Hand-over note: reception robot with chest screen

I visited a small maker of service robots that sells from a catalogue to banks, clinics and showrooms. It wants a wheeled indoor greeter with a friendly lit face, two gesturing arms without hands, and a touchscreen on its chest. It meets visitors, talks to them, shows a page and leads them to a desk. Volume is 100 a year. It is a middle-priced product: cost matters, but it stands in the front hall.

**Size.** Between 1.2 and 1.55 m tall. It must pass a clear door of 800 mm and, arms down, turn on the spot within 800 mm. No more than 50 kg. The screen is of the 10-inch class, landscape, its middle 750 to 950 mm above the floor for standing and seated visitors.

**Movement.** At least 0.6 m/s. The head turns 40 degrees and nods 10 degrees each way; the arms lift forward to the horizontal.

**Floors.** Hard floors, often freshly mopped, with 1:12 ramps and sills of 8 mm. It must stop before an open stair.

**Duty.** Eight hours on a charge, recharged overnight.

**Visitors.** They lean and pull: 100 N down on an arm or the head, 100 N pulling an arm's end or turning the head, 50 N on the screen. Shoes and mops knock the foot with 50 N. They would like it to stand a sideways shove of 100 N at the shoulder.

**Safety and service.** An emergency stop is needed. Without power it must hold still, yet one person must be able to roll it away. One technician services it standing, from behind. No screws may show from the front.

**Shop.** They have lathes, mills, printers, saws, a laser, a press brake and welding, and the usual outside suppliers for castings, mouldings, formed plastics, rubber, extrusions, gears, coatings and circuit boards.

The designer's answer:

**Standing up and getting about**

The hard part is a tall, narrow body on a small foot. I budget 40 kg, so 392 N, and put the battery and drives at the bottom.

Two driven wheels sit on the middle line, 400 mm apart, so the robot turns about its own centre and sweeps only its width over the arms, 668 mm. With the axle 150 mm further forward, the back of the 576 mm skirt would sweep a radius of 438 mm, which breaks the 800 mm limit.

Six 50 mm casters carry the body all round. With rigid wheels, the drive would hang in the air at the foot of a ramp: casters 225 mm ahead and 239 mm behind leave a gap of 225 × 239 / 464 / 12 = 9.7 mm. So the wheels are sprung, with 11.6 mm of drop and 10 mm of rise.

Two independent swing arms would do that, but their pushes cancel in a sideways lean. Only the casters would resist, with 232 N × 0.172 m = 40 N m, or 43 N at the shoulder. I join both arms with an aluminium bar into one cradle on two pins. The wheels then rise together but can't roll against the body, and the outer tyre takes the cradle's whole 160 N at 0.22 m. That adds 35 N m, and brings the limit to about 80 N at the shoulder. The wished 100 N needs a wider stance than this skirt allows.

Each spring gives 29 N. Acting 207 mm from the pivot against the wheel's 135 mm, it adds 44 N; the drive's weight brings a wheel to about 80 N. At a ramp's foot the droop costs some 14 N a wheel, which leaves 2 × 66 × 0.4 = 53 N of wet grip against the 33 N that the slope asks.

The gearmotors give 0.191 × 36 × 0.8 = 5.5 N m; the ramp needs 33 / 2 × 0.085 = 1.4 N m a wheel. At 83 rpm a 170 mm wheel runs 0.74 m/s.

Stairs set the sensors. Braking unloads a trailing wheel to about 67 N, so a wet floor gives 54 N, or 1.34 m/s². From 0.74 m/s the robot would need 0.20 m plus 0.04 m of delay, and at 50 kg 0.29 m in all, just more than the sensors see. So the controller caps it at 0.6 m/s, where it needs 0.17 m, or about 0.20 m at 50 kg; I allow 0.25 m. Four drop sensors, two in front and two behind, look out under the hem; the front pair sees an edge about 285 mm before the front caster.

Spring-applied motor brakes hold the robot without power. A locking knob at the back lifts both through one cable, so that a dead robot rolls.

**A frame, with skins hung on it**

A self-supporting shell would save the frame, but formed plastic varies, and shoulders, neck and wheels need true positions. So a 5 mm steel base plate carries four 20 × 20 aluminium posts, topped by a folded 3 mm aluminium deck. The posts' grooves hold nuts at any height. A welded frame would need a fixture and lose that adjustment.

At 100 a year, an injection mould for a shell a metre high has little to pay it off. I vacuum-form front, rear and side panels in ABS with a 4 mm wall, and the head's two halves with a 2.5 mm wall. This asks for draft, generous radii and edges trimmed on a router. Slots in plate, rails and brackets take up what forming leaves. The arm pods are small, carry screw bosses and number 200 a year, so their covers and cores are moulded. Most of the small glued-in fittings are printed.

The front shell is held from behind and below by glued-in blocks, so its face stays free of screws. The rear shell comes off alone, with six M4 screws from outside.

**Joints that visitors will pull**

An arm bolted straight to a servo would put every visitor's weight on the servo's output. Instead a 12 mm C45 shaft runs in two 6001 bearings in an aluminium housing. A load of 100 N on the pod, 81 mm outside the outer bearing, gives 8.1 N m and 48 MPa in the shaft. An outward pull of 100 N at the pod's end, 190 mm below the axis, is worse: 19 N m, or 112 MPa, which C45 bears even doubled at the shaft's step, as it yields at about 300 MPa. The bearings stand 16 mm apart, so that pull puts about 1,190 N on each.

The servo has 2 N m for an arm of about 0.8 kg, which needs less than 0.8 N m. When someone pulls, a tolerance ring slips at 4 N m and the arm ends on a 5 mm pin. A pull of 100 N at the end makes 19 N m, or 1,000 N on the pin at 19 mm radius: 51 MPa in shear and, 4 mm out from its flange, about 330 MPa in bending, which a hardened pin bears at over 1,000 MPa. A sensor on the shaft reads the true angle after a slip.

The neck needs a hole for cables, which rules out a servo on its axis. A hollow spindle with a 20 mm bore runs in two 6806 bearings, and the servo drives it from the side through 36 and 72 teeth. That gives 3.6 N m with losses, and slips at 5 N m. Turning the head with 100 N makes 16 N m, or 615 N on the neck's stop pins: about 450 MPa in bending, within the same limit.

The nod axis passes through the ball's centre. The gap to the collar therefore stays 2 mm, and the head is nearly balanced. An axis at the neck's foot, 152 mm lower, would throw the ball 32 mm aside at 12 degrees.

**Power, wiring and building**

Host, screen, cameras, servos, drivers and the 24 V 15 Ah battery are bought. 360 Wh over eight hours allows 45 W on average; host and screen take 18 W.

The stop button drops the motors' supply and puts the brakes on, while the host stays awake. The host and the power, chassis and servo boards share one rack across the front posts, and long leads run up the posts in clips. The head's leads pass through the spindle with a slack loop and end in one 17-pole plug. The nod servo draws up to 4 A, so each side of its supply uses three 1.5 A contacts.

Assembly starts with base, cradle, battery and posts. Then come the rack, the deck with its finished joints, the closed head on one screw, side panels, front shell and arms. The rear shell goes on last and comes off first, with leads long enough to unplug it.

**Check against the brief**

- Height 1,384 mm, under 1,550; width and turning circle 668 mm, under 800; screen middle at 843 mm, between 750 and 950: met.
- Mass: 40 kg by estimate against 50; to be weighed.
- Speed 0.6 m/s as capped, head 45 degrees, nod 12 degrees, arms 90 degrees: met. The cap leaves the speed no margin, so it must be measured on the floor. Down a ramp the robot is held to 0.3 m/s, which misses the 0.6; firmer wheel springs must give more braking grip, to be worked out with the wider stance.
- 1:12 ramp: met for droop at its foot, torque and wet grip; the rise over its crest is tight, 9.9 mm against 9.7, and to be tested. 8 mm sill: to be tested with these small casters; from rest in the wet it's missed, at 119 N × tan 47° = 128 N against under 80 N of grip, and larger ones alone won't cure that, as the 170 mm wheels themselves need a grip of tan 25° = 0.47 there against 0.4. After a stop at a sill the controller must back the robot off and take it at a run, a routine still to be written and tested. Motor current can't tell a sill from a shoe, so it may do this only at sills marked on its route, and with the front sonars clear.
- Stairs: met on paper by about 115 mm on a level wet floor, or 85 mm at 50 kg; to be tested. Down a wet ramp only some 20 N is left for braking, or 0.5 m/s², so a tilt sensor on the chassis board slows the robot to 0.3 m/s there. From that it stops within 0.11 m, or 0.19 m at 50 kg. It first needs about 0.3 m of ramp to slow down, or 0.55 m at 50 kg, and an edge within that stays a risk, so the robot must slow down before ramps marked on its route; to be tested.
- Eight hours: to be tested. Charging: met with a separate 2 A charger, which takes about 7.5 hours for 15 Ah.
- 100 N on arm or head: shoulder shaft and stop pins met for strength; the complete load paths to be tested. Stability is missed: a level sideways pull tips the robot at about 60 N on the head (75 N m / 1.22 m) and 80 N on a lifted arm. Ballast and casters further out under a wider skirt must hold 100 N × 1.22 m = 122 N m, to be worked out within 800 mm and 50 kg, with wheel travel and grip to match, and with the drop sensors moved out as far as the casters, or they see a stair too late. The model below lacks this wider stance, the firmer wheel springs, the nod's slip ring, the shells' tongues and the contact strip, and they hold up its release. The nod is a miss too: it has no slip ring, so a hard push at the face reaches its servo; it must get one, with stop pins and an angle sensor, and room for them is to be worked out, as yoke and head frame stand only 3 mm apart.
- 50 N on the screen: I estimate that 58 N lifts a caster, a thin margin to be tested. The shell's give there, 128 mm above its upper fixings, is to be worked out.
- 50 N at the foot: met for the steel skirt brackets, where 50 N × 17 mm gives about 42 MPa against 235; glued joints to be tested.
- 100 N sideways at the shoulder: missed, at about 80 N; the wider stance must cure this too.
- Stop: provided. Holding without power: met for the wheels, as on a wet ramp the tyres grip with 54 N and the brakes hold 127 N against 33 N. The shoulders have no brakes; if a lifted arm sinks, they need them. Rolling it dead by hand: to be tested.
- Rear service: met for battery and boards; a shoulder servo comes out only after its arm and housing, to be tested; missed for front shell and side panels, which also have screws under the base plate, so the robot must be raised for those; slide-in tongues must replace them, with a snap catch still to be worked out against 50 N, or a mop could drag the front hem outward. No screws in front: met. A lifted arm would show the screw in its end, and the one on its top could be seen from above, so both are hidden: the top one by a printed plug, flush with the black strip, which a hooked wire draws out, and the end one, whose head lies almost flush, by a self-adhesive black disc 0.3 mm thick.
- Cost: not costed; to be worked out for 100 a year before release.

There is no bumper; contact is sensed only by motor current, which I count as a miss. A contact strip round the hem, clear of the drop sensors' beams just under it, must stop the drives; its travel and its leads across the shells' seams are to be worked out. The arms pass the shell with less than 3 mm by my estimate, so their servos yield to a caught finger: the servo board caps them at 1.2 N m, half as much again as an arm needs, and backs off when one reaches it. That is about 6 N at the pod's end, or up to 10.5 N when a sinking arm's weight adds its 0.8 N m, and more near the axis, to be tested. Some plugs with different wiring share a shape. Only the host's serial leads and the servo converter's leads are keyed so far; the others must be too, and all labelled.

design.py (build123d, millimetres) builds the pieces and their assembly, and ends with product, the parts list, where each made piece names the folder of its shop programs. Its other words: bodies: what moves as one, the first standing still; joins: how the copies of a body hold; joints: a tree, each at 0 in the pose drawn; stops: copies that meet at the end of a range; couples: gears, screws, belts and cables; rolls: how it runs on the floor; springs: their two ends; cables: drawn only; order: each copy with the way it comes from, and how far; show: about six seconds of the product at work; along: threaded on before the wire is fixed; yearly: how many are made in a year; spec: the ratings, loads, sizes and flows of such a product; drives: what moves each axis; tools: tool points with their payload. Part 1 of 4:

FILE: design.py
"""Reception robot with a chest screen: a wheeled greeter with a ball head and two arm pods."""
import functools
import math

from build123d import *


def grid(a, b):
    """The four corners of a hole pattern a by b."""
    return [(sa * a / 2, sb * b / 2) for sb in (1, -1) for sa in (1, -1)]


def circle_of(d, count, first=0):
    """count points on a pitch circle d."""
    return [(d / 2 * math.cos(math.radians(first + 360 * k / count)), d / 2 * math.sin(math.radians(first + 360 * k / count))) for k in range(count)]


# ---------------------------------------------------------------- axes
WHEEL_D, WHEEL_W, TRACK = 170, 40, 400
AXLE_Z = WHEEL_D / 2
SHOULDER_Z, ARM_X = 928, 223
HEAD_Z = 1222
ARM_RANGE, YAW_RANGE, NOD_RANGE, OVERRUN = (-20, 90), 45, 12, 5  # stop pins lie OVERRUN beyond the arms' and the yaw's range, and the nod ends on the spindle

# ---------------------------------------------------------------- body shells
HEM, TOP, WALL, SEAM = 50, 1070, 4, 1
# height, half width, half depth, fullness (2 is an ellipse); the back mirrors the front
BODY_ROWS = [(15, 273, 273, 2), (50, 281, 281, 2), (100, 288, 288, 2), (146, 287, 287, 2), (211, 279, 272, 2), (284, 267, 245, 2.06),
             (360, 256, 221, 2.17), (470, 244, 201, 2.3), (600, 233, 189, 2.43), (738, 220, 180, 2.55), (860, 215, 173, 2.62),
             (950, 213, 168, 2.66), (1000, 209, 160, 2.7), (1032, 198, 145, 2.7), (1055, 178, 122, 2.65), (1067, 140, 93, 2.5),
             (1070, 85, 60, 2.25), (1070, 35, 28, 2)]
DRAFT = 0.03  # slope at the seam, for the forming tool
CROWN_Z = 960  # above this the top leans away from the seam as well
CHEST_Y, BROW_Z, LEDGE_Z, CHEST_TILT = -141, 953, 473, 3.3
BACK_Y, BACK_TOP, BACK_FOOT = 155, 935, 500  # service recess
RECESS_DRAFT, BROW_R, LEDGE_R, LIP_R, BAND_LIP_R = 5, 8, 14, 8, 10
BAND_Z, BAND_H, BAND_R, BAND_SWEEP, BAND_SLOPES = 148, 28, 282, 51.5, (32, 19)  # sunk sonar band; its lower and upper flanks are gentle for the hot sheet
SONAR_Z, SONAR_ANGLES, SONAR_PITCH, SONAR_HOLE = 147, (-48.5, 0, 48.5), 26, 19
ARCH = [(100, 30), (100, 130), (93, 220), (78, 308), (55, 390), (30, 440), (0, 456)]  # half of the side opening: y, z
PANEL_ROWS = [(15, 284, 245), (50, 293, 253), (100, 302, 260), (150, 302, 258), (211, 291, 248), (284, 273, 235), (360, 257, 224),
              (430, 247, 218), (490, 241, 213)]  # height, x in the middle, x at PANEL_Y
PANEL_Y = 110
NECK_HOLE_R, SHOULDER_HOLE_R = 73.5, 37  # the collar passes through the one, and the others clear the shoulders by 5, so neither sets the shells' height
SCREEN_Z, SCREEN_BORDER, SCREEN_LIT, SCREEN_CASE = 843, (266, 186), (217, 136), (232, 152)
SCREEN_WINDOW, WINDOW_R = (234, 154), 6
MIC_Z, MIC_PITCH, MIC_D, LENS_Z, LENS_D = 971, 35, 13, 999, 20
MIC_XS = [MIC_PITCH * (k - 1.5) for k in range(4)]
MIC_YS, LENS_Y, PORT_L = (-164.4, -165.8, -165.8, -164.4), -161, 10  # faces of the ports, flush with the chest
# openings in the back
STOP_Z, STOP_HOLE = 885, 22.5
SPEAKER_X, SPEAKER_Z, SPEAKER_PITCH, GRILLE_PITCH, GRILLE_D = 62, 800, 54, 7.5, 4
SERVICE_Z, SERVICE_WINDOW, SERVICE_PLATE, SERVICE_GAP = 610, (124, 44), (140, 58), 0.5
RAIL_ZS, RAIL_BACK_X, RAIL_FRONT_X, RAIL_HOLE = (540, 715), 98, 127, 5.5
SKIRT_ANGLES, SKIRT_SHARE = (-26, 26), 0.038  # the rear shell's lowest screws: from the middle of the back, and the share of the way up the body

# ---------------------------------------------------------------- head
HEAD_R, HEAD_WALL, HEAD_GAP, GLUE = 159, 2.5, 1, 0.1
HEAD_INSIDE = HEAD_R - HEAD_WALL - GLUE  # the face of all that is glued into the two formed halves
BAND_PROUD, BAND_T, BAND_W, EAR = 2.5, 4.5, 40, (45, 70)  # the ear's half width, and half height
THROAT_R = 46.5  # opening round the spindle: at full nod under 5 of it come out from the collar
VISOR_TOP = [(0, 69), (45, 67), (80, 61), (112, 49), (133, 35)]  # half outlines seen from the front, from the head's centre
VISOR_SIDE = [(133, 35), (139, 6), (138, -35), (131, -71)]
VISOR_CHIN = [(131, -71), (110, -88), (80, -98), (42, -104), (0, -105)]
VISOR_T, VISOR_LAP = 2, 4  # it lies behind the formed wall, 2.6 under the face
CAMERA_Z, CAMERA_FACE, CAMERA_Y, CAMERA_PITCH = 120, (76, 24), -77, 26
SCOOP_W, SCOOP_FLOOR, SCOOP_FLARE, SCOOP_FALL, SCOOP_R, SCOOP_LIP = 86, 105, 10, 4, 3, 4
CAMERA_WINDOW, CAMERA_SCREW_X, WINDOW_T, CAMERA_SEAT = (66, 17), 38.5, 2, (88, 22, 6.4)
HEAD_CAMERA_Y = CAMERA_Y + HEAD_WALL + GLUE + CAMERA_SEAT[2]
HEAD_SCREW_R, HEAD_SCREW_ANGLES, HEAD_HOLE = 146, (55, 125, -55, -125), 9  # from +x, the upper two first
HEAD_JOINT_Y, HEAD_LUG_T, HEAD_FLOOR = -13, 6, 3  # where bosses and wells meet, the band's lugs in front of that, the floor of a well
BOSS_D, BOSS_SPIGOT, BOSS_PAD = 12, 8, (26, (26, 66), 2.5)  # the pad that is glued: width, from and to along y, thickness
WING_Y, WING_X, WING_PITCH = 22, 132, 30  # where the head frame meets the ears
EYE_X, EYE_Z, EYE_STEP, EYE_TOP = 37, 2, 5, 7
SMILE_R, SMILE_Z, SMILE_STEP = 34, -22, 11.2
DOTS = [(e * EYE_X + s * (EYE_TOP / 2 + (3 - k) * EYE_STEP), EYE_Z + k * EYE_STEP) for e in (-1, 1) for s, ks in ((-1, range(4)), (1, range(3, -1, -1))) for k in ks]
DOTS += [(SMILE_R * math.sin(math.radians(SMILE_STEP * (k - 3.5))), SMILE_Z - SMILE_R * math.cos(math.radians(SMILE_STEP * (k - 3.5)))) for k in range(8)]
FACE_Z, FACE_SIZE, FACE_HOLES, FACE_Y = -18, (126, 96), (64, 84), -120
MASK_T, MASK_LIFT, MASK_LAP, MASK_GAP, DOT_HOLE = 2.1, 5, 1, 0.8, 5.4
MASK_Y, MASK_HOLES = FACE_Y - MASK_LIFT - MASK_T, [(x, FACE_Z + z) for x, z in grid(*FACE_HOLES)]
COLLAR_R, COLLAR_FOOT_R, COLLAR_GAP, COLLAR_T, COLLAR_SKIRT = 75, 71, 2, 3, 11  # its skirt reaches so far below the shells' top

# ---------------------------------------------------------------- arms: x outward from the inner face, z from the shoulder axis
ARM_END, ARM_DEPTH, ARM_WALL, ARM_ROUND, ARM_GAP = -190, 110, 3, 60, 0.3
ARM_CREST = [(-8, 63), (30, 56), (67, 42), (96, 24), (108, 4), (111, -25), (109, -100), (102, -200)]
ARM_CREASE = [(-8, 20), (22, 16), (48, 10), (70, -2), (80, -18), (83, -40), (83, -106), (82, -200)]
ARM_INSET = [(3, -6), (25, -9), (50, -18), (62, -31), (66, -52)]
STRIP_W, STRIP_END, STRIP_SUNK, STRIP_PROUD = 48, 10, 1, 0.8
ARM_DRAIN = (10, -153)
ARM_PLATE_X, ARM_PLATE_W, ARM_PLATE_T, ARM_PLATE_SCREWS = 8, 70, 4, [(sy * 22, z) for z in (24, -110) for sy in (1, -1)]
COVER_TOP_SCREW, COVER_END_SCREW = (18, 52.5, 4.3), (56, -183, 6.6)  # x, the level at which the two pieces meet, the way to the head
INSET_W, INSET_END = 105.2, ARM_END + 1.2  # the black tray at its root
RING_R, RING_GAP, RING_PLAY, RING_BACK = 58, 2, 1.8, 216.5  # the gaps to arm and body, and the flat of the rear half

# ---------------------------------------------------------------- chassis
PLATE_R, PLATE_TAIL, PLATE_Z, PLATE_T, STEEL_T, ALU_T = 258, 14, 43, 5, 3, 3  # its rear half lies PLATE_TAIL further back; PLATE_Z is its top
ADJUST = 2.5  # each way, in the slots that set the shells on the frame
WHEEL_SLOT = (50, 168)
CASTER_R, CASTER_D, CASTER_TRAIL, CASTER_H, CASTER_ROOM = 225, 50, 18, 66, 86
CASTER_ANGLES, CASTER_TURNS = (0, 50, -50, 130, -130, 180), (0, 90, 90, 90, 90, 90)
BRIDGE_W, BRIDGE_SPAN, BRIDGE_FOOT, BRIDGE_HOLES = 44, CASTER_ROOM, 68, (118, 22)
MOTOR_X, MOTOR_SQUARE, MOTOR_OFFSET, MOTOR_CIRCLE, MOTOR_PILOT, MOTOR_L = TRACK / 2 - 40, 80, 15, 94, 34, 100  # 80 mm gearhead flange
MOTOR_HOLES = [(x, y + MOTOR_OFFSET) for x, y in circle_of(MOTOR_CIRCLE, 4, 45)]
BRAKE_D, BRAKE_L = 60, 35
LEVER_AT, LEVER_L, LEVER_SWING = (0, MOTOR_OFFSET, 7 - MOTOR_L - BRAKE_L), 100, 5  # each brake's hand release, which tilts away from its motor
RELEASE_STROKE, RELEASE_STEM = round(2 * LEVER_L * math.sin(math.radians(LEVER_SWING)), 1), 40  # one Bowden cable draws the two levers together
MOTOR_GLAND, BRAKE_GLAND = (0, MOTOR_OFFSET + 46, -88), (0, MOTOR_OFFSET + 36, -MOTOR_L - 18)  # where their leads come out
AXLE_D, AXLE_STEP, AXLE_L, AXLE_KEY = 10, 7, 30, (3, 20)  # DIN 6885 key
HUB_D, HUB_FLANGE, HUB_SEAT, HUB_L, HUB_CIRCLE = 24, 56, (18, 26), 30.5, 42
PIVOT_Y, PIVOT_Z, PIVOT_D, SWING_W, SWING_H, SWING_T = -135, 64, 10, 40, 28, 4
PIVOT_X, PIVOT_GAP, PIVOT_SCREWS, PIN_PLAY = 94, SWING_W + 3, 24, 0.6
SWING_FOOT = AXLE_Z + MOTOR_OFFSET - MOTOR_SQUARE / 2
TIE, TIE_AT, TIE_PITCH, TIE_TAP = (15, 40), (-100, 98), 26, 14  # flat bar between the swing arms; its place is y, z
TIE_HOLES = [(TIE_AT[0], TIE_AT[1] + s * TIE_PITCH / 2) for s in (1, -1)]
LUG_Y, LUG_H, LUG_PITCH = TIE_AT[0] - TIE[0] / 2, 38, 20  # the pivots' lugs on the tie's front, inboard of the corner casters
SPRING_AT, SPRING_D, SPRING_WIRE, SPRING_COILS, SPRING_L, SPRING_FREE = (MOTOR_X - 18, 72), 22, 1.5, 10, 56, 104  # 29 N; with the drive's weight 80 N on each wheel
SEAT_W, SEAT_FOOT, BUMP_D = 32, SWING_FOOT + 2, 17
SEAT_Z = SEAT_FOOT + SWING_T
BUMP_Z = SEAT_Z + 16
BATTERY, BATTERY_Y, TRAY_T, STRAP_W, STRAP_X = (181, 76, 167), 118, 1.5, 30, 107
BATTERY_PLAY, PAD_T, PAD_FIT = 0.6, 6, 4  # the foam as cut, and as squeezed
BATTERY_TOP = PLATE_Z + TRAY_T + BATTERY[2]
STRAP = (BATTERY[0] + 2 * BATTERY_PLAY, STRAP_X + 11, 0, BATTERY[2] + PAD_FIT)  # inside, foot, low, high
DRIVER, DRIVER_AT, DRIVER_PITCH = (60, 76, 28), (32, -122), 88
DRIVER_PLUGS = [(x, -24, DRIVER[2]) for x in (-20, 0, 20)]
# The drop sensors stand back from the hem, so that their beams pass under it; they see the floor in the wheels' tracks, 285 beyond the front caster and 270 beyond the rear one
DROP_X, DROP_Y, DROP_HEADING = 83, 220, 25
DROP_AT = [(s * DROP_X, y, s * heading) for y, heading in ((-DROP_Y, DROP_HEADING), (DROP_Y, 180 - DROP_HEADING)) for s in (1, -1)]
DROP_BODY, DROP_HOLES, DROP_LENS, DROP_DIP = (20, 14, 14), (12, 21), 9, 10  # its two screws stand behind it
BLOCK_R, HEM_ANGLES, HEM_BLOCK_W, PANEL_BLOCK_PITCH = 245, (28.5, -28.5), 24, 60
WING_LAP, WING_ZS = 12, (76, 100)  # the panel block's wings, behind the shells' edges
STRIP_ZS, STRIP_LAP, STRIP_RAMP = (570, 790), 20, (7, 2.5)  # the strip behind each seam, and the ramp that leads the rear shell onto it
SKIRT_W, SKIRT_FOOT, SKIRT_SLOTS, SKIRT_PLAY = 18, 60, (-51, -36), 0.3  # bracket; its foot and slots reach inward from the shell's face

# ---------------------------------------------------------------- frame and electronics
POST, POST_X, POST_Y, POST_BORE, POST_TAP = 20, 100, 65, 4.2, 15  # 20 x 20 profile, slot 6
POST_SLOT = [(3.1, 0), (3.1, 1.8), (5.5, 1.8), (5.5, 3.4), (2.8, 6.1)]  # half width, depth
DECK_Z, DECK_X, DECK_YS, DECK_FOOT = 1000, 163, (-80, 106), 868
GUSSET_Y, GUSSET_H, GUSSET_TIP = POST_Y + POST / 2 + 0.5, 92, 28  # the inside of the cheeks' gussets, which spring onto the posts, and their height at the cheek and at the post
GUSSET_Z = DECK_FOOT + GUSSET_TIP / 2
STAY_Z, STAY_X, STAY_FLANGE, STAY_TIP = 400, 236, 30, 28  # the stay behind each side panel: its underside, its reach, and the width of its tip
STAY_POST_Z, STAY_PANEL_Z = STAY_Z + 18, STAY_Z - 15
POST_L = DECK_Z - ALU_T - PLATE_Z
RAIL_H, RAIL_PITCH, RAIL_FRONT_Y, RAIL_TAB, RAIL_END, BRACKET_T = 60, 36, -138, 12, 14, 2
RACK_Y, RACK_W, RACK_ZS, RACK_END = -POST_Y - POST / 2, 218, (205, 470, 745), 15  # RACK_Y is the face that carries the boards
BOARD_T, BOARD_LIFT, BOARD_CORNER, FACE_CORNER = 1.6, 9, 3, 18
# size, hole pattern and height on the rack of each board
POWER_BOARD, CHASSIS_BOARD, HOST, SERVO_BOARD = ((160, 90), (150, 80), 255), ((150, 90), (140, 80), 365), ((146, 102), (136, 92), 605), ((124, 64), (114, 54), 710)
CONVERTER, CONVERTER_X, CONVERTER_Z, CONVERTER_PITCH = (74, 74, 32), 44, 480, 88
POWER_PLUGS = {"battery": (-52, 16), "left driver": (-6, -26), "right driver": (14, -26), "servo converter": (34, -26), "host converter": (-34, 30),
               "charger": (-68, -12), "pack": (-52, -30), "stop": (34, 36), "sense": (72, 16), "left brake": (51, -30), "right brake": (63, -30)}
CHASSIS_PLUGS = {"supply": (-60, 14), "sense": (66, -12), "host": (66, 16.5), "release": (56, 22), "left driver": (-50, -36), "right driver": (50, -36),
                 **{f"sonar {k}": (17 * place, 36) for k, place in enumerate((1, 0, -1, -2, 2, 3), 1)}, **{f"drop {k}": (x, -36) for k, x in enumerate((-10, 10, -30, 30), 1)}}
SERVO_PLUGS = {"supply": (-38, -6), "host": (32.5, -24), "servo 1": (-27, 23), "servo 2": (-9, 23), "servo 3": (9, 23), "servo 4": (27, 23),
               **{f"angle {k}": (54, 13 * (2 - k)) for k in (1, 2, 3)}}
HOST_LINK_POLES = 5  # JST XH; only the host's two serial leads have five poles, so they fit no sensor's 5 V socket
HOST_PLUGS = {"supply": (-55, -42), "chassis": (-20, -42), "servos": (15, -42), "face": (50, -42), "left speaker": (-54, 42), "right speaker": (-36, 42),
              "screen": (-14, 42), "microphones": (10, 42), "chest camera": (32, 42), "head camera": (54, 42)}
CLIP_REACH, REAR_CLIPS, FRONT_CLIPS = 6, {1: (400, 480, 760), -1: (480, 680, 760)}, {1: (770,), -1: (770, 860)}  # heights on the left and right posts
FACE_PLUG, LAMP_LEADS = (0, 38), 2.54
GASKET_T, GASKET_FIT = 3, 2  # foam as cut, and as squeezed
DISPLAY, DISPLAY_Z = (227, 146, 4), GASKET_FIT + 1.5
SCREEN_GLASS, SCREEN_BACK, VESA, CLAMP_T, CLAMP_W = 2.5, -22, 75, 2, 150  # VESA 75
CARRIER_Y, MIC_SCREW_X, LENS_SCREW_X = -138, 35, 18
SERVICE_PARTS = {"switch": (46, 16, 1), "fuse": (14, 12, 1), "socket": (-12, 8, 0.75), "release": (-42, 12, 1)}  # x, thread, pitch

# ---------------------------------------------------------------- joints
SERVO, SERVO_NOSE, SERVO_HOLES = (40, 61, 41), 13, [(s * 16, y) for y in (16, 44) for s in (1, -1)]
HORN_D, HORN_H, HORN_CIRCLE, HORN_PILOT, HORN_ROOM = 28, 6, 20, 8, 30
HORN_HOLES = circle_of(HORN_CIRCLE, 4, 45)
SHAFT_D, SHOULDER_BEARING, SHOULDER_CLIP = 12, (12, 17.1, 28, 8), (11.5, 1.1)  # bearing 6001; groove for DIN 471 12
CASE_L, CASE_SEATS, CASE_HOLES, RING_CIRCLE = 50, (26, 42), grid(55, 32), 56  # shoulder housing, from the deck's cheek outward
FLANGE_D, FLANGE_T, FLANGE_CIRCLE, STOP_R, DOWEL = 47, 16, 30, 19, (5, 20)
FLANGE_AT, FLANGE_TAP = ARM_X + ARM_PLATE_X - DECK_X, 9
STOP_SWEEP, STOP_REST = (ARM_RANGE[1] - ARM_RANGE[0]) / 2 + OVERRUN, sum(ARM_RANGE) / 2
COUPLING_D, COUPLING_L, COUPLING_RECESS, PEG_HOLE = 34, 14, 2.3, (4.6, 2.7)
SLIP_D, SLIP_L = 14, 8  # the tolerance ring between coupling and shaft, which slips at 4 N m in a shoulder and at 2.5 under the neck's pinion
SENSOR, SENSOR_HUB, SENSOR_FLANGE, SENSOR_CIRCLE = (28, 7), 18, (42, 2), 35  # an angle sensor reads each of those shafts on the joint's side of the ring
SENSOR_HOLES, SENSOR_SOCKET, SENSOR_EXIT = circle_of(SENSOR_CIRCLE, 2), (0, -21, 4.5), 8
NECK_BEARING, NECK_D, NECK_SPIGOT, NECK_L = (30, 34, 42, 7), 62, 47, 46  # bearing 6806
NECK_FOOT, NECK_TOP = DECK_Z - NECK_BEARING[3], DECK_Z + NECK_L
NECK_HOLES, COLLAR_HOLES = circle_of(55, 4, 45), circle_of(52, 3, 30)
NECK_STOP_R, NECK_STOP_DEPTH = 26, 9
NECK_STOP_ANGLE = math.radians(YAW_RANGE + OVERRUN) + math.asin(DOWEL[0] / NECK_STOP_R)
NECK_STOPS = [(s * NECK_STOP_R * math.sin(NECK_STOP_ANGLE), -NECK_STOP_R * math.cos(NECK_STOP_ANGLE)) for s in (1, -1)]
MODULE, GEAR_TEETH, PINION_TEETH, BACKLASH, GEAR_W, PINION_L = 1, 72, 36, 0.1, 8, 13
GEAR_HUB, GEAR_KEY = [(44, 3.5), (36, 1.5)], (4, 10)  # its nose bears on the inner ring alone; DIN 6885 key
GEAR_Y, GEAR_Z = MODULE * (GEAR_TEETH + PINION_TEETH) / 2, NECK_FOOT - GEAR_W - sum(length for d, length in GEAR_HUB)
# The pinion runs in two bearings 6001 of its own, and the servo hangs under it on a bridge
PINION_CASE_D, PINION_FLANGE, PINION_HOLES, PINION_STUB = 42, (58, 5), circle_of(50, 4, 45), 10
PINION_CASE_Z, PINION_Z = DECK_Z - ALU_T - PINION_FLANGE[1], GEAR_Z + (GEAR_W - PINION_L) / 2 - PINION_STUB
SADDLE_SPAN, SADDLE_FOOT, SADDLE_YS, SADDLE_HOLES = 62, 56, (33, DECK_YS[1]), [(s * 47, y) for y in (46, 74) for s in (1, -1)]
NECK_PLUG, NECK_PLUG_Y = (14.5, 40), 90  # it passes through the spindle
SPINDLE_NUT_H, SPINDLE_BOSS, SPINDLE_WAIST = 9, (44, 10), 25
SPINDLE_BORE, SPINDLE_FOOT, SPINDLE_TOP, SPINDLE_THREAD, NECK_PIN_Z = 20, GEAR_Z - SPINDLE_NUT_H - 1, 1132, 12.5, 1055
GEAR_KEY_Z = NECK_FOOT - 1 - GEAR_KEY[1] / 2
# The closed head slides onto the spindle by its hub, and a dog-point screw, reached through the back of the head, locks it
YOKE_Z, HEAD_HUB_D, HEAD_HUB_GRIP, YOKE_PILOT, YOKE_HOLES = 1137, 50, 27, 26, circle_of(40, 4, 45)
DOG, DOG_SCREW, DOG_Z = (5.5, 2), (8, 10), 1118  # ISO 4028 M8 x 10
YOKE_X, YOKE_YS, YOKE_RISE = 50, (-28, 56), 26
NOD_BEARING, SEAT_D, SEAT_L, SEAT_HOLES = (5, 8.5, 16, 5), 34, 8, circle_of(26, 3, 90)  # bearing 625
FRAME_T, FRAME_X, FACE_LIFT = 3, YOKE_X + HORN_H, 20
FRAME_Y = FACE_Y + BOARD_T + FACE_LIFT  # inside of the head frame's front

# ---------------------------------------------------------------- holes for screws and inserts
CLEAR = {2.5: 2.7, 3: 3.4, 4: 4.5, 5: 5.5, 6: 6.6}
INSERT_L = {3: 4, 4: 6}
MOULD_DRAFT = 1
LEAN = math.tan(math.radians(MOULD_DRAFT))
TIGHT, SEAT_TIGHT, SEAT_PLAY = 0.02, 0.012, 0.01  # interference of dowel holes and of N7 bearing seats, and the play of H7 ones
MIN_Z = (Align.CENTER, Align.CENTER, Align.MIN)
MAX_Z = (Align.CENTER, Align.CENTER, Align.MAX)


def facing(origin, normal, x_dir=None):
    """A plane at origin that looks along normal."""
    return Plane(origin, x_dir or ((0, 1, 0) if abs(normal[0]) > 0.9 else (1, 0, 0)), normal)


def pin(plane, d, length, start=0):
    """A round bar along a plane's normal, from start on: a boss to add or a hole to take away."""
    return Solid.make_cylinder(d / 2, length, plane.offset(start))


def brick(xs, ys, zs):
    """A box between two values on each axis."""
    (x0, x1), (y0, y1), (z0, z1) = sorted(xs), sorted(ys), sorted(zs)
    return Solid.make_box(x1 - x0, y1 - y0, z1 - z0, Plane((x0, y0, z0)))


def drafted(plane, d, length, way=1):
    """A moulded boss that is d at its tip in plane and grows along the normal; with way = -1 a cored hole that narrows."""
    return Solid.make_cone(d / 2, d / 2 + way * length * LEAN, length, plane)


def rib(plane, w, h, length):
    """A moulded rib or shelf, w by h at its tip in plane, that grows along the normal."""
    return Solid.make_loft([Wire.make_rect(w + 2 * k * LEAN, h + 2 * k * LEAN, plane.offset(k)) for k in (0, length)])


def countersunk(plane, length):
    """The hole for an ISO 10642 M3 whose head's top lies in plane."""
    return [pin(plane, CLEAR[3], length, -length), Solid.make_cone(1.5, 6.5, 5, plane.offset(-1.86))]


def insert_hole(plane, m):
    """The pocket for a heat-set insert whose top lies in plane, with room for the screw's tip."""
    return [pin(plane, m + 1, INSERT_L[m] + 2, -INSERT_L[m] - 1), pin(plane, m + 0.4, 3, -INSERT_L[m] - 2.5)]


# ================================================================ sculpted surfaces
def lofted(spot, wall, count, across):
    """A solid through count sections of the surface spot(t, u), t from 0 to 1 and u from -1 to 1, taken wall inside it."""
    wires = []
    for i in range(count):
        t, points = i / (count - 1), []
        for k in range(across):
            u = 2 * k / (across - 1) - 1
            outward = (spot(t, u + 0.005) - spot(t, u - 0.005)).cross(spot(min(t + 0.002, 1), u) - spot(max(t - 0.002, 0), u)).normalized()
            points.append(spot(t, u) - outward * wall)
        if i in (0, count - 1):  # the end sections stay flat
            first, middle, last = points[0], points[across // 2], points[-1]
            normal = (middle - first).cross(last - first).normalized()
            points = [p - normal * (p - first).dot(normal) for p in points]
        wires.append(Wire([Edge.make_spline(points, parameters=list(range(across))), Edge.make_line(points[-1], points[0])]))
    return Solid.make_loft(wires)


@functools.cache
def body_row(t):
    """Half width, half depth, height and fullness at the share t of the way up the body."""
    a, b, z = body_guide().position_at(t)
    fullness = [lo[3] + (hi[3] - lo[3]) * (b - lo[2]) / (hi[2] - lo[2]) for lo, hi in zip(BODY_ROWS[3:], BODY_ROWS[4:]) if hi[2] <= b <= lo[2]]
    return a, b, z, fullness[0] if fullness else 2


@functools.cache
def body_guide():
    return Edge.make_spline([Vector(a, b, z) for z, a, b, n in BODY_ROWS])


def body_spot(t, u):
    a, b, z, n = body_row(t)
    s, c = math.sin(math.radians(100 * u)), math.cos(math.radians(100 * u))
    r = (abs(s) ** n + abs(c) ** n) ** (-1 / n)
    y = -b * r * c
    crown = max(z - CROWN_Z, 0) / (TOP - CROWN_Z)
    return Vector(a * r * s + DRAFT * y * s ** 9, y, z + DRAFT * y * crown ** 3)


@functools.cache
def body_skin(wall=0):
    """The front half of the body, running a little past the seam."""
    return lofted(body_spot, wall, 56, 27)


@functools.cache
def panel_row(t):
    return tuple(Edge.make_spline([Vector(middle, edge, z) for z, middle, edge in PANEL_ROWS]).position_at(t))


def panel_spot(t, u):
    middle, edge, z = panel_row(t)
    y = 1.2 * PANEL_Y * u
    return Vector(middle - (middle - edge) * (y / PANEL_Y) ** 2, y, z)


@functools.cache
def panel_skin(wall=0):
    """The bulge of the side panel on +x."""
    return lofted(panel_spot, wall, 20, 11)


def chest_plane(z, depth=0):
    """The leaning floor of the chest recess at the height z, depth behind its face; it looks forward."""
    tilt = math.radians(CHEST_TILT)
    return facing((0, CHEST_Y - (BROW_Z - z) * math.tan(tilt), z), (0, -math.cos(tilt), math.sin(tilt))).offset(-depth)


def recess(top, foot, floor, tilt, wall):
    """What a recess takes out of the front: a flat floor between a brow and a ledge, right across the body."""
    reach, lean = 90, math.tan(math.radians(tilt))
    upper, lower = (floor + wall / math.cos(math.radians(tilt)) + (z - top) * lean for z in (top + wall, foot - wall))
    rise = reach * math.tan(math.radians(RECESS_DRAFT))
    with BuildPart() as tool:
        with BuildSketch(Plane.YZ) as side:
            Polygon((lower, foot - wall), (upper, top + wall), (upper - reach, top + wall + rise), (lower - reach, foot - wall - rise), align=None)
            fillet(side.vertices().sort_by(Axis.Y)[1], LEDGE_R + wall)
            fillet(side.vertices().sort_by(Axis.Y)[-2], BROW_R + wall)
        extrude(amount=300, both=True)
    return tool.part


def sonar_band(wall):
    """The shallow groove round the skirt: sloping flanks, round ends."""
    floor, levels = BAND_R - wall, (-5, 14)
    lows, highs = ([Vector(0, -floor - k, BAND_Z + way * (BAND_H / 2 + wall * math.tan(slope / 2) + k / math.tan(slope))) for k in levels]
                   for way, slope in zip((-1, 1), map(math.radians, BAND_SLOPES)))
    with BuildPart() as tool:
        groove = Solid.revolve(Face(Wire.make_polygon(lows + highs[::-1])), 2 * BAND_SWEEP, Axis.Z)
        add(groove.rotate(Axis.Z, -BAND_SWEEP))
        for side in (1, -1):
            rounds = [Wire([Edge.make_three_point_arc(a, (a + b) / 2 + Vector(side * (b.Z - a.Z) / 2, 0, 0), b), Edge.make_line(b, a)]) for a, b in zip(lows, highs)]
            add(Solid.make_loft(rounds).rotate(Axis.Z, side * BAND_SWEEP))
        Cylinder(floor, 400, mode=Mode.SUBTRACT)
    return tool.part


def with_recess(skin, cutter, lip):
    """The skin less a recess, the recess's edges rounded to lip."""
    with BuildPart() as form:
        add(skin)
        add(cutter, mode=Mode.SUBTRACT)
        outside = next(face for face in form.faces() if face.inner_wires())
        fillet(outside.inner_wires().sort_by_distance(cutter.center())[0].edges(), lip)
    return form.part


@functools.cache
def banded_skin(wall):
    return with_recess(body_skin(wall), sonar_band(wall), BAND_LIP_R - wall)


@functools.cache
def front_form(wall=0):
    """The solid front half of the body with its recesses; at WALL it is the face of the forming tool."""
    return with_recess(banded_skin(wall), recess(BROW_Z, LEDGE_Z, CHEST_Y, CHEST_TILT, wall), LIP_R - wall)


@functools.cache
def rear_form(wall=0):
    return with_recess(banded_skin(wall), recess(BACK_TOP, BACK_FOOT, -BACK_Y, 0, wall), LIP_R - wall).rotate(Axis.Z, 180)


def arch_outline(less=0):
    """The side opening seen along x, less a gap all round."""
    curve = Edge.make_spline([Vector(0, y, z) for y, z in ARCH] + [Vector(0, -y, z) for y, z in ARCH[-2::-1]])
    points = [curve.position_at(k / 60) + curve.tangent_at(k / 60).cross(Vector(-1, 0, 0)) * less for k in range(61)]
    return Face(Wire([Edge.make_spline(points), Edge.make_line(points[-1], points[0])]))


def side_openings():
    """What both body shells leave open: the two arches, the shoulders and the neck."""
    return [Solid.extrude(arch_outline().translate((-350, 0, 0)), (700, 0, 0)), pin(facing((-300, 0, SHOULDER_Z), (1, 0, 0)), 2 * SHOULDER_HOLE_R, 600),
            pin(Plane.XY, 2 * NECK_HOLE_R, 60, TOP - 40)]


def sonar_plane(angle, x=0):
    """On the floor of the band, looking outward."""
    return Plane(Rot(0, 0, angle) * facing((x, -math.sqrt(BAND_R ** 2 - x ** 2), SONAR_Z), (0, -1, 0)).location)


def sonar_holes(about=0):
    """The six transducers' places in the front shell, or half a turn about in the rear one."""
    return [sonar_plane(about + a, s * SONAR_PITCH / 2) for a in SONAR_ANGLES for s in (1, -1)]


def back_plane(x, z, depth=0):
    """On the floor of the service recess, looking backward."""
    return facing((x, BACK_Y - depth, z), (0, 1, 0))


def skirt_plane(angle):
    """On the rear shell's face at one of its lowest screws, looking outward."""
    spot = lambda up, across: body_spot(SKIRT_SHARE + up, angle / 100 + across).rotate(Axis.Z, 180)
    along = spot(0, 0.005) - spot(0, -0.005)
    return Plane(spot(0, 0), along, along.cross(spot(0.002, 0) - spot(-0.002, 0)))


GRILLE = [(GRILLE_PITCH * (i + j / 2), GRILLE_PITCH * j * math.sqrt(3) / 2) for j in range(-3, 4) for i in range(-3, 4) if abs(i + j) <= 3]
BACK_HOLES = [(0, STOP_Z, STOP_HOLE), *[(s * RAIL_BACK_X, z, RAIL_HOLE) for z in RAIL_ZS for s in (1, -1)],
              *[(s * SPEAKER_X + x, SPEAKER_Z + z, CLEAR[3]) for s in (1, -1) for x, z in grid(SPEAKER_PITCH, SPEAKER_PITCH)],
              *[(s * SPEAKER_X + x, SPEAKER_Z + z, GRILLE_D) for s in (1, -1) for x, z in GRILLE]]
CHEST_HOLES = [(0, LENS_Z, LENS_D), *[(x, MIC_Z, MIC_D) for x in MIC_XS]]


def make_front_shell():
    with BuildPart() as shell:
        add(front_form())
        add(front_form(WALL), mode=Mode.SUBTRACT)
        add(brick((-400, 400), (-400, -SEAM / 2), (HEM, 1200)), mode=Mode.INTERSECT)
        add(side_openings(), mode=Mode.SUBTRACT)
        with BuildSketch(Plane.XZ.offset(100)):
            with Locations((0, SCREEN_Z)):
                RectangleRounded(*SCREEN_WINDOW, WINDOW_R)
            for x, z, d in CHEST_HOLES:
                with Locations((x, z)):
                    Circle(d / 2)
        extrude(amount=100, mode=Mode.SUBTRACT)
        add([pin(p, SONAR_HOLE, 20, -12) for p in sonar_holes()], mode=Mode.SUBTRACT)
    return shell.part


def make_rear_shell():
    with BuildPart() as shell:
        add(rear_form())
        add(rear_form(WALL), mode=Mode.SUBTRACT)
        add(brick((-400, 400), (SEAM / 2, 400), (HEM, 1200)), mode=Mode.INTERSECT)
        add(side_openings(), mode=Mode.SUBTRACT)
        with BuildSketch(Plane.XZ.offset(-BACK_Y - 1)):
            with Locations((0, SERVICE_Z)):
                RectangleRounded(*SERVICE_WINDOW, WINDOW_R)
            for x, z, d in BACK_HOLES:
                with Locations((x, z)):
                    Circle(d / 2)
        extrude(amount=WALL + 2, mode=Mode.SUBTRACT)
        add([pin(skirt_plane(a), RAIL_HOLE, WALL + 4, -WALL - 2) for a in SKIRT_ANGLES], mode=Mode.SUBTRACT)
        add([pin(p, SONAR_HOLE, 20, -12) for p in sonar_holes(180)], mode=Mode.SUBTRACT)
    return shell.part


def make_side_panel():
    with BuildPart() as panel:
        add(Solid.extrude(arch_outline(SEAM).translate((200, 0, 0)), (150, 0, 0)))
        add(brick((0, 400), (-200, 200), (0, HEM)), mode=Mode.SUBTRACT)
        add(panel_skin(), mode=Mode.INTERSECT)
        add(panel_skin(WALL), mode=Mode.SUBTRACT)
    return panel.part


# ================================================================ head, built round its centre
def ball(r):
    return Solid.make_sphere(r)


def mirrored(half):
    """A curve from its right half, which starts on the middle line."""
    return [(-x, z) for x, z in half[:0:-1]] + half


def visor_outline(grow=0):
    """The face opening seen from the front, on Plane.XZ."""
    wide = 1 + grow / VISOR_SIDE[1][0]
    with BuildSketch(Plane.XZ) as outline:
        with BuildLine():
            for curve in (mirrored(VISOR_TOP), VISOR_SIDE, mirrored(VISOR_CHIN[::-1]), [(-x, z) for x, z in VISOR_SIDE]):
                Spline([(x * wide, FACE_Z + (z - FACE_Z) * (1 + grow / (VISOR_TOP[0][1] - FACE_Z))) for x, z in curve])
        make_face()
        fillet(outline.vertices(), 14 + grow)
    return outline.sketch.face()


def visor_prism(grow):
    return Solid.extrude(visor_outline(grow), (0, -200, 0))


def band_outline(gap):
    """Where the blue band lies, seen along x: over the crown from ear to ear."""
    with BuildSketch(Plane.YZ) as outline:
        Ellipse(EAR[0] + gap, EAR[1] + gap)
        Rectangle(BAND_W + 2 * gap, 200, align=(Align.CENTER, Align.MIN))
        fillet([v for v in outline.vertices() if 10 < v.Y < EAR[1] + 1], 40 - gap)
    return outline.sketch.face()


def band_room(gap):
    return Solid.extrude(band_outline(gap).translate((-200, 0, 0)), (400, 0, 0))


def throat():
    return pin(Plane.XY, 2 * THROAT_R, 100, -200)


def scoop(wall):
    """The notch in the forehead that the camera looks out of."""
    flare, fall = 60 * math.tan(math.radians(SCOOP_FLARE)), math.radians(SCOOP_FALL)
    with BuildPart() as notch:
        with BuildSketch(Plane.XY.offset(SCOOP_FLOOR - 10)):
            Polygon((SCOOP_W / 2 + wall, CAMERA_Y + wall), (-SCOOP_W / 2 - wall, CAMERA_Y + wall), (-SCOOP_W / 2 - wall - flare, CAMERA_Y - 60),
                    (SCOOP_W / 2 + wall + flare, CAMERA_Y - 60), align=None)
        extrude(amount=70)
        split(bisect_by=facing((0, CAMERA_Y, SCOOP_FLOOR - wall), (0, -math.sin(fall), math.cos(fall))))
        fillet([e for e in notch.edges() if e.center().Y > CAMERA_Y - 59 and e.center().Z < SCOOP_FLOOR + 50], SCOOP_R + wall)
    return notch.part


@functools.cache
def head_form(side, wall=0):
    """The solid ball, with the camera's notch if it is for the front (-1) half; at HEAD_WALL it is the face of the forming tool."""
    whole = ball(HEAD_R - wall).rotate(Axis.Z, -90 * side)
    return whole if side > 0 else with_recess(whole, scoop(wall), SCOOP_LIP - wall)


def head_half(side):
    """The front (-1) or rear (1) half of the ball, formed and trimmed."""
    with BuildPart() as half:
        add(head_form(side))
        add(head_form(side, HEAD_WALL), mode=Mode.SUBTRACT)
        add(brick((-200, 200), (side * HEAD_GAP / 2, side * 200), (-200, 200)), mode=Mode.INTERSECT)
        add([band_room(HEAD_GAP), throat()], mode=Mode.SUBTRACT)
    return half.part


HEAD_JOINT = facing((HEAD_SCREW_R, HEAD_JOINT_Y, 0), (0, 1, 0))  # where a boss meets its well, before they are turned into place
HEAD_TURNS = [Rot(0, -angle, 0) for angle in HEAD_SCREW_ANGLES]
HEAD_HOLES = [*[((place * Pos(HEAD_SCREW_R, 0)).position.X, (place * Pos(HEAD_SCREW_R, 0)).position.Z) for place in HEAD_TURNS], (0, DOG_Z - HEAD_Z)]


def camera_insert_planes():
    return [facing((s * CAMERA_SCREW_X, HEAD_CAMERA_Y, CAMERA_Z), (0, 1, 0)) for s in (1, -1)]


def make_head_front():
    with BuildPart() as shell:
        add(head_half(-1))
        with BuildSketch(Plane.XZ.offset(-CAMERA_Y - HEAD_WALL - 1)):
            with Locations((0, CAMERA_Z)):
                RectangleRounded(*CAMERA_WINDOW, WINDOW_R)
        extrude(amount=HEAD_WALL + 2, mode=Mode.SUBTRACT)
        add(visor_prism(0), mode=Mode.SUBTRACT)
    return shell.part


def make_head_rear():  # four holes lead to the wells, the fifth to the hub's screw
    with BuildPart() as shell:
        add(head_half(1))
        with BuildSketch(Plane.XZ):
            discs(HEAD_HOLES, HEAD_HOLE, Mode.ADD)
        extrude(amount=-HEAD_R, mode=Mode.SUBTRACT)
    return shell.part


def boss_pad(side):
    """The foot by which a boss (-1) or a well (1) is glued into its half."""
    width, (near, far), t = BOSS_PAD
    return (brick((100, 200), (side * near, side * far), (-width / 2, width / 2)) - ball(HEAD_INSIDE - t).rotate(Axis.Z, 180))


def make_head_boss():  # the spigots of the upper two pass through the band's lugs
    with BuildPart() as boss:
        add([pin(-HEAD_JOINT, BOSS_SPIGOT, HEAD_LUG_T), pin(-HEAD_JOINT, BOSS_D, 80, HEAD_LUG_T), boss_pad(-1)])
        add(ball(HEAD_INSIDE).rotate(Axis.Z, 180), mode=Mode.INTERSECT)
        add(insert_hole(HEAD_JOINT, 3), mode=Mode.SUBTRACT)
    return boss.part


def make_head_well():
    with BuildPart() as well:
        add([pin(HEAD_JOINT, BOSS_D, 100), boss_pad(1)])
        add(ball(HEAD_INSIDE).rotate(Axis.Z, 180), mode=Mode.INTERSECT)
        add([pin(HEAD_JOINT, CLEAR[3], HEAD_FLOOR + 2, -1), pin(HEAD_JOINT, HEAD_HOLE - 2, 100, HEAD_FLOOR)], mode=Mode.SUBTRACT)
    return well.part


def make_camera_seat():  # glued behind the notch
    with BuildPart() as seat:
        with BuildSketch(Plane.XZ.offset(-HEAD_CAMERA_Y)):
            with Locations((0, CAMERA_Z)):
                RectangleRounded(*CAMERA_SEAT[:2], 9)
                RectangleRounded(*CAMERA_WINDOW, WINDOW_R, mode=Mode.SUBTRACT)
        extrude(amount=CAMERA_SEAT[2])
        add([h for p in camera_insert_planes() for h in insert_hole(p, 3)], mode=Mode.SUBTRACT)
    return seat.part


def ear_insert_planes():
    return [facing((x, WING_Y, z), (0, 1, 0)) for x, z in grid(2 * WING_X, WING_PITCH)]


def make_head_band():
    with BuildPart() as band:
        Sphere(HEAD_R + BAND_PROUD)
        Sphere(HEAD_R + BAND_PROUD - BAND_T, mode=Mode.SUBTRACT)
        add(band_room(0), mode=Mode.INTERSECT)
        for side in (1, -1):  # pads for the head frame
            add(brick((side * (WING_X - 7), side * 170), (WING_Y - 9, WING_Y), (-WING_PITCH / 2 - 7, WING_PITCH / 2 + 7)) & ball(HEAD_R))
        for place in HEAD_TURNS[:2]:  # lugs that the two shells trap
            add((place * HEAD_JOINT.location * brick((-8, 30), (-8, 8), (-HEAD_LUG_T, 0))) & ball(HEAD_R))
            add(place * pin(HEAD_JOINT, BOSS_SPIGOT + 1, 20, -10), mode=Mode.SUBTRACT)
        add([h for p in ear_insert_planes() for h in insert_hole(p, 3)], mode=Mode.SUBTRACT)
    return band.part


def make_visor():
    with BuildPart() as visor:
        Sphere(HEAD_INSIDE, rotation=(0, 0, 90))
        Sphere(HEAD_INSIDE - VISOR_T, rotation=(0, 0, 90), mode=Mode.SUBTRACT)
        add(visor_prism(VISOR_LAP), mode=Mode.INTERSECT)
    return visor.part


def mask_dish(inset):
    with BuildPart() as dish:
        with BuildSketch() as section:
            Circle(HEAD_INSIDE - VISOR_T - MASK_GAP - inset)
            with Locations((0, MASK_Y + inset)):
                Rectangle(200, 130 - inset, align=(Align.MIN, Align.MIN), mode=Mode.INTERSECT)
            fillet(section.vertices().group_by(Axis.Y)[0].sort_by(Axis.X)[-1], 45 - inset)
        revolve(axis=Axis.Y)
    return dish.part


def make_light_mask():
    """A black dish behind the visor, through which only the lamps look."""
    with BuildPart() as mask:
        add(mask_dish(0))
        add(mask_dish(MASK_T), mode=Mode.SUBTRACT)
        add(visor_prism(MASK_LAP), mode=Mode.INTERSECT)
        add([pin(facing((x, MASK_Y, z), (0, 1, 0)), d, 6, -2) for points, d in ((DOTS, DOT_HOLE), (MASK_HOLES, CLEAR[3])) for x, z in points], mode=Mode.SUBTRACT)
    return mask.part


def make_camera_window():
    """Black acrylic round the two lenses and their infrared lamps."""
    with BuildPart() as window:
        with BuildSketch():
            Rectangle(*CAMERA_FACE)
            with Locations(*[(s * (CAMERA_FACE[0] / 2 - 18), 0) for s in (1, -1)]):
                ends = Circle(18, mode=Mode.PRIVATE)
            add(ends + Rectangle(CAMERA_FACE[0] - 36, 40, mode=Mode.PRIVATE), mode=Mode.INTERSECT)
            with GridLocations(CAMERA_PITCH, 0, 2, 1):
                Circle(7.2, mode=Mode.SUBTRACT)
            with GridLocations(2 * CAMERA_PITCH + 3, 0, 2, 1):
                SlotOverall(14, 4, rotation=90, mode=Mode.SUBTRACT)
        extrude(amount=WINDOW_T)
    return window.part


# ================================================================ arms
@functools.cache
def arm_skin(inset=0):
    """The arm pod, inset all round: flat in front and behind, rounded over the top and the outer side."""
    crest, crease = (Edge.make_spline([Vector(x, 0, z) for x, z in rows], parameters=[0, 35, 70, 100, 122, 150, 222, 320]) for rows in (ARM_CREST, ARM_CREASE))
    sweep, wires = math.asin(ARM_DEPTH / 2 / ARM_ROUND), []
    for k in range(-4, 5):
        full = (math.cos(sweep * k / 4) - math.cos(sweep)) / (1 - math.cos(sweep))
        y = (ARM_DEPTH / 2 - inset) * math.sin(sweep * k / 4) / math.sin(sweep)
        points = []
        for i in range(21):
            at = [curve.position_at(i / 20) - curve.tangent_at(i / 20).cross(Vector(0, 1, 0)) * inset for curve in (crease, crest)]
            points.append(at[0] + (at[1] - at[0]) * full)
        *points, corner = [p + Vector(0, y * (1 - p.X * LEAN / (ARM_DEPTH / 2)), 0) for p in (*points, Vector(-20, 0, points[-1].Z))]
        wires.append(Wire([Edge.make_spline(points, parameters=list(range(21))), Edge.make_line(points[-1], corner), Edge.make_line(corner, points[0])]))
    return Solid.make_loft(wires)


def arm_pod(inset=0):
    """The skin down to its flat end, which has the mould's draft."""
    with BuildPart() as pod:
        add(arm_skin(inset))
        split(bisect_by=facing((ARM_INSET[-1][0], 0, ARM_END + inset), (-LEAN, 0, 1), (0, 1, 0)))
    return pod.part


def core_room(gap):
    """What belongs to the black core: the inner wall and the inset faces."""
    points = [(x + gap, z + gap) for x, z in ARM_INSET]
    points[0] = (ARM_WALL + gap, points[0][1])
    with BuildPart() as room:
        with BuildSketch(Plane.XZ):
            with BuildLine():
                Spline(points, tangents=((1, -0.1), (0, -1)))
                Polyline(points[-1], (points[-1][0], ARM_END - 50), (-50, ARM_END - 50), (-50, 110), (points[0][0], 110), points[0])
            make_face()
        extrude(amount=100, both=True)
    return room.part


def strip_room(gap):
    """Where the black strip lies, along the top of the pod."""
    with BuildPart() as room:
        with BuildSketch(Plane.YZ) as end:
            with Locations((0, STRIP_END + 1 - gap)):
                Rectangle(STRIP_W - 1 + 2 * gap, 80, align=(Align.CENTER, Align.MIN))
            fillet(end.vertices().group_by(Axis.Y)[0], 10 + gap)
        extrude(amount=130, taper=-MOULD_DRAFT)
    return room.part


def tray(inset):
    """The core's outside, or its inside: it opens outward by the mould's draft."""
    floor = max(inset - 0.5, 0)
    return rib(facing((floor, 0, INSET_END + 150), (1, 0, 0)), INSET_W - 2 * inset, 300 - 2 * inset, 90)


def arm_plate_planes():
    return [facing((ARM_PLATE_X, y, z), (1, 0, 0)) for y, z in ARM_PLATE_SCREWS]


def cover_screw_planes(head=False):
    """Where cover and core meet at the top and at the end, or the tops of the screws' heads; each looks outward."""
    return [facing((x, 0, z), (0, 0, way)).offset(rise if head else -0.1) for (x, z, rise), way in ((COVER_TOP_SCREW, 1), (COVER_END_SCREW, -1))]


def shelf(screw, tip, way, side, length, y=0, size=(12, 3.9)):
    """A rib along x above (side 1) or below (-1) the level of a cover screw; its tip stands tip beyond the screw, and it grows the way given."""
    x, z, rise = screw
    return rib(facing((x - way * tip, y, z + side * (size[1] / 2 + tip * LEAN)), (way, 0, 0)), *size, length)


def drain_plane():
    return facing((ARM_DRAIN[0], -ARM_DEPTH / 2, ARM_DRAIN[1]), (0, -1, 0))

def make_arm_core(drilled=True):
    with BuildPart() as core:
        add(tray(0))
        add(tray(ARM_WALL), mode=Mode.SUBTRACT)
        add(core_room(0), mode=Mode.INTERSECT)
        add(brick((-1, 10), (-60, 60), (0, 120)) - arm_skin(), mode=Mode.SUBTRACT)
        add([drafted(-p, 7.6, ARM_PLATE_X - 1) for p in arm_plate_planes()])
        add(shelf(COVER_TOP_SCREW, 6, -1, -1, COVER_TOP_SCREW[0] + 5))
        add([shelf(COVER_END_SCREW, 6, -1, -1, COVER_END_SCREW[0] + 5, s * 4.5, (1.2, 4.6)) for s in (1, -1)])
        add([pin(facing((0, 0, 0), (1, 0, 0)), 49, 10, -2)] + [pin(p, 4, 6.5, -5.5) for p in arm_plate_planes()], mode=Mode.SUBTRACT)
        if drilled:
            add([pin(drain_plane(), 6, 10, -10), pin(cover_screw_planes()[0], 4, 7, -6), *countersunk(cover_screw_planes(True)[1], 5)], mode=Mode.SUBTRACT)
    return core.part


def make_arm_cover(drilled=True):
    with BuildPart() as cover:
        add(arm_pod())
        add([arm_pod(ARM_WALL), core_room(ARM_GAP)], mode=Mode.SUBTRACT)
        add([shelf(COVER_TOP_SCREW, 5, 1, 1, 30, size=(9, 6)) & arm_skin(2), shelf(COVER_END_SCREW, 6, 1, 1, 60, size=(12, 3.4)) & arm_skin(2)])
        add(strip_room(ARM_GAP) - arm_skin(STRIP_SUNK), mode=Mode.SUBTRACT)
        if drilled:
            add([*countersunk(cover_screw_planes(True)[0], 6), pin(cover_screw_planes()[1], 4, 7, -6)], mode=Mode.SUBTRACT)
    return cover.part


def make_arm_strip():
    with BuildPart() as strip:
        add(strip_room(0))
        add(core_room(ARM_GAP), mode=Mode.SUBTRACT)
        add(arm_skin(-STRIP_PROUD), mode=Mode.INTERSECT)
        add(arm_skin(STRIP_SUNK - 0.1), mode=Mode.SUBTRACT)
        add(pin(cover_screw_planes()[0], 7.5, 15), mode=Mode.SUBTRACT)  # lets the cover's screw out
    return strip.part


def make_arm_plug():
    """Hides the cover's upper screw, flush with the strip; a hooked wire draws it out by its hole."""
    seat = cover_screw_planes(True)[0].offset(0.6)
    with BuildPart() as plug:
        add(pin(seat, 7.55, 10))  # presses into the strip's 7.5 hole
        add(arm_skin(-STRIP_PROUD), mode=Mode.INTERSECT)
        add(pin(seat, 1.5, 12, -1), mode=Mode.SUBTRACT)
    return plug.part


# ================================================================ fittings of the shells
def make_neck_collar():
    """Stands on the neck housing, rises through the shells' neck and cups the ball."""
    cup, skirt, inside, bore = HEAD_R + COLLAR_GAP, TOP - COLLAR_SKIRT, COLLAR_FOOT_R - COLLAR_T, NECK_BEARING[2] / 2 + 0.3
    on_cup = lambda r: (r, HEAD_Z - math.sqrt(cup ** 2 - r ** 2))
    with BuildPart() as collar:
        with BuildSketch(Plane.XZ):
            with BuildLine():
                RadiusArc(on_cup(inside), on_cup(COLLAR_R - 1), -cup)
                Polyline(on_cup(COLLAR_R - 1), (COLLAR_R, on_cup(COLLAR_R - 1)[1]), (COLLAR_FOOT_R, TOP + 1), (COLLAR_FOOT_R, skirt),
                         (40, NECK_TOP), (bore, NECK_TOP), (bore, NECK_TOP + COLLAR_T), (39, NECK_TOP + COLLAR_T), (inside, skirt + 2), on_cup(inside))
            make_face()
        revolve(axis=Axis.Z)
        add([pin(facing((x, y, NECK_TOP), (0, 0, 1)), d, 5, -1) for holes, d in ((COLLAR_HOLES, CLEAR[3]), (NECK_STOPS, DOWEL[0] + 0.5)) for x, y in holes], mode=Mode.SUBTRACT)
    return collar.part


def shoulder_plane(x):
    """Across the left shoulder's axis, looking outward; its y points up."""
    return facing((x, 0, SHOULDER_Z), (1, 0, 0))


def make_left_shoulder_collar():
    """The blue ring between body and arm. Its front half follows the body; its rear half is flat, so that the rear shell slides past it."""
    hub, heights, seat_d = DECK_X + CASE_L, (SHOULDER_Z - 80, SHOULDER_Z + 80), SHOULDER_CASE[0][1][0] + 1
    with BuildPart() as ring:
        add(pin(shoulder_plane(ARM_X - RING_GAP), 2 * RING_R, 25, -25))
        fillet(ring.edges().group_by(Axis.X)[-1], 2)
        flanks = (body_skin() & brick((150, 250), (-80, 0), heights)).translate((RING_PLAY, 0, 0)), brick((150, RING_BACK), (0, 80), heights)
        add([flank - pin(shoulder_plane(hub), seat_d, 10) for flank in flanks], mode=Mode.SUBTRACT)
        add([pin(shoulder_plane(hub), FLANGE_D + 2, 12, -2), pin(shoulder_plane(hub), seat_d + 1, 10, -10)], mode=Mode.SUBTRACT)
        for y, z in circle_of(RING_CIRCLE, 3, 30):
            seat = facing((hub + COLLAR_T, y, SHOULDER_Z + z), (1, 0, 0), (0, y, z))
            add([pin(seat, CLEAR[3], 6, -4), pin(seat, 6.6, 6), seat * brick((-6, 0), (-3.3, 3.3), (0, 6))], mode=Mode.SUBTRACT)
    return ring.part


def make_right_shoulder_collar():
    with BuildPart() as ring:
        add(mirror(make_left_shoulder_collar(), Plane.YZ, mode=Mode.PRIVATE))
    return ring.part


def foot_block(width, lean, skin):
    """A bracket that is glued to the skin of a shell at +x, and stands on the base plate; the hem hangs free."""
    with BuildPart() as block:
        with BuildSketch(Plane.XZ):
            Polygon((BLOCK_R - 10, PLATE_Z), (PLATE_R, PLATE_Z), (lean + 6, HEM + 4), (PLATE_R + 60, HEM + 4), (PLATE_R + 60, WING_ZS[1]),
                    (lean + 6, WING_ZS[1]), (lean, 70), (BLOCK_R + 10, PLATE_Z + 13), (BLOCK_R - 10, PLATE_Z + 13), align=None)
        extrude(amount=width / 2, both=True)
        add(brick((BLOCK_R, 400), (-width, width), (HEM, 120)) - skin.translate((-GLUE, 0, 0)), mode=Mode.SUBTRACT)
    return block.part


def make_hem_block():
    with BuildPart() as block:
        add(foot_block(HEM_BLOCK_W, 268, body_skin(WALL).rotate(Axis.Z, 90)))
        add(insert_hole(facing((BLOCK_R, 0, PLATE_Z), (0, 0, -1)), 4), mode=Mode.SUBTRACT)
    return block.part


def make_panel_block():  # its wings back the edges of both shells
    reach = ARCH[0][0] + WING_LAP
    with BuildPart() as block, Locations(Rot(0, 0, 90)):  # its length along x, as it lies on the printer's bed
        add(brick((200, 400), (-reach, reach), WING_ZS) & panel_skin(WALL).translate((-GLUE, 0, 0)))
        add(panel_skin(WALL).translate((-6, 0, 0)), mode=Mode.SUBTRACT)
        add(foot_block(PANEL_BLOCK_PITCH + 20, 277, panel_skin(WALL)))
        add(brick((BLOCK_R - 20, 274), (-PANEL_BLOCK_PITCH / 2 + 10, PANEL_BLOCK_PITCH / 2 - 10), (0, 120)), mode=Mode.SUBTRACT)
        add([h for s in (1, -1) for h in insert_hole(facing((BLOCK_R, s * PANEL_BLOCK_PITCH / 2, PLATE_Z), (0, 0, -1)), 4)], mode=Mode.SUBTRACT)
    return block.part


def stay_plane():
    """Where the left panel's tab meets its stay, looking inward."""
    return facing((STAY_X, 0, STAY_PANEL_Z), (-1, 0, 0))


def make_panel_tab():  # props the panel on its stay, and tucks its tip behind both shells
    with BuildPart() as tab:
        add(brick((200, 300), (-STAY_TIP / 2, STAY_TIP / 2), (STAY_PANEL_Z - 25, ARCH[-1][1] + 22)))
        add(panel_skin(WALL).translate((-3.1, 0, 0)), mode=Mode.SUBTRACT)
        add(pin(-stay_plane(), 18, 30))
        add(panel_skin(WALL).translate((-0.1, 0, 0)), mode=Mode.INTERSECT)
        add(insert_hole(stay_plane(), 4), mode=Mode.SUBTRACT)
    return tab.part


def make_seam_strip():  # glued to the front shell; the rear shell slides onto it, whatever the seam's width
    with BuildPart() as strip:
        add(brick((180, 300), (-STRIP_LAP, 0), STRIP_ZS) & body_skin(WALL).translate((-GLUE, 0, 0)))
        add(body_skin(WALL).translate((-GLUE - WALL, 0, 0)), mode=Mode.SUBTRACT)
        end = strip.faces().sort_by(Axis.Y)[0]
        chamfer(end.edges().sort_by(SortBy.LENGTH)[-2:].sort_by(Axis.X)[-1], *STRIP_RAMP[::-1], reference=end)
        mirror(about=Plane.XZ)
    return strip.part


def chest_block(z):
    """A wedge between the leaning chest and a side rail's tab."""
    with BuildPart() as block:
        add(brick((-11, 11), (RAIL_FRONT_Y - 40, RAIL_FRONT_Y), (z - 25, z + 25)))
        split(bisect_by=chest_plane(z, WALL + 0.1), keep=Keep.BOTTOM)
        fillet(block.edges().filter_by(Axis.Y), 4)
        add(insert_hole(facing((0, RAIL_FRONT_Y, z), (0, 1, 0)), 4), mode=Mode.SUBTRACT)
    return block.part


def make_lower_chest_block():
    return chest_block(RAIL_ZS[0])


def make_upper_chest_block():
    return chest_block(RAIL_ZS[1])


def carrier_planes():
    return [facing((s * x, CARRIER_Y, z), (0, 1, 0)) for x, z in ((MIC_SCREW_X, MIC_Z), (LENS_SCREW_X, LENS_Z)) for s in (1, -1)]
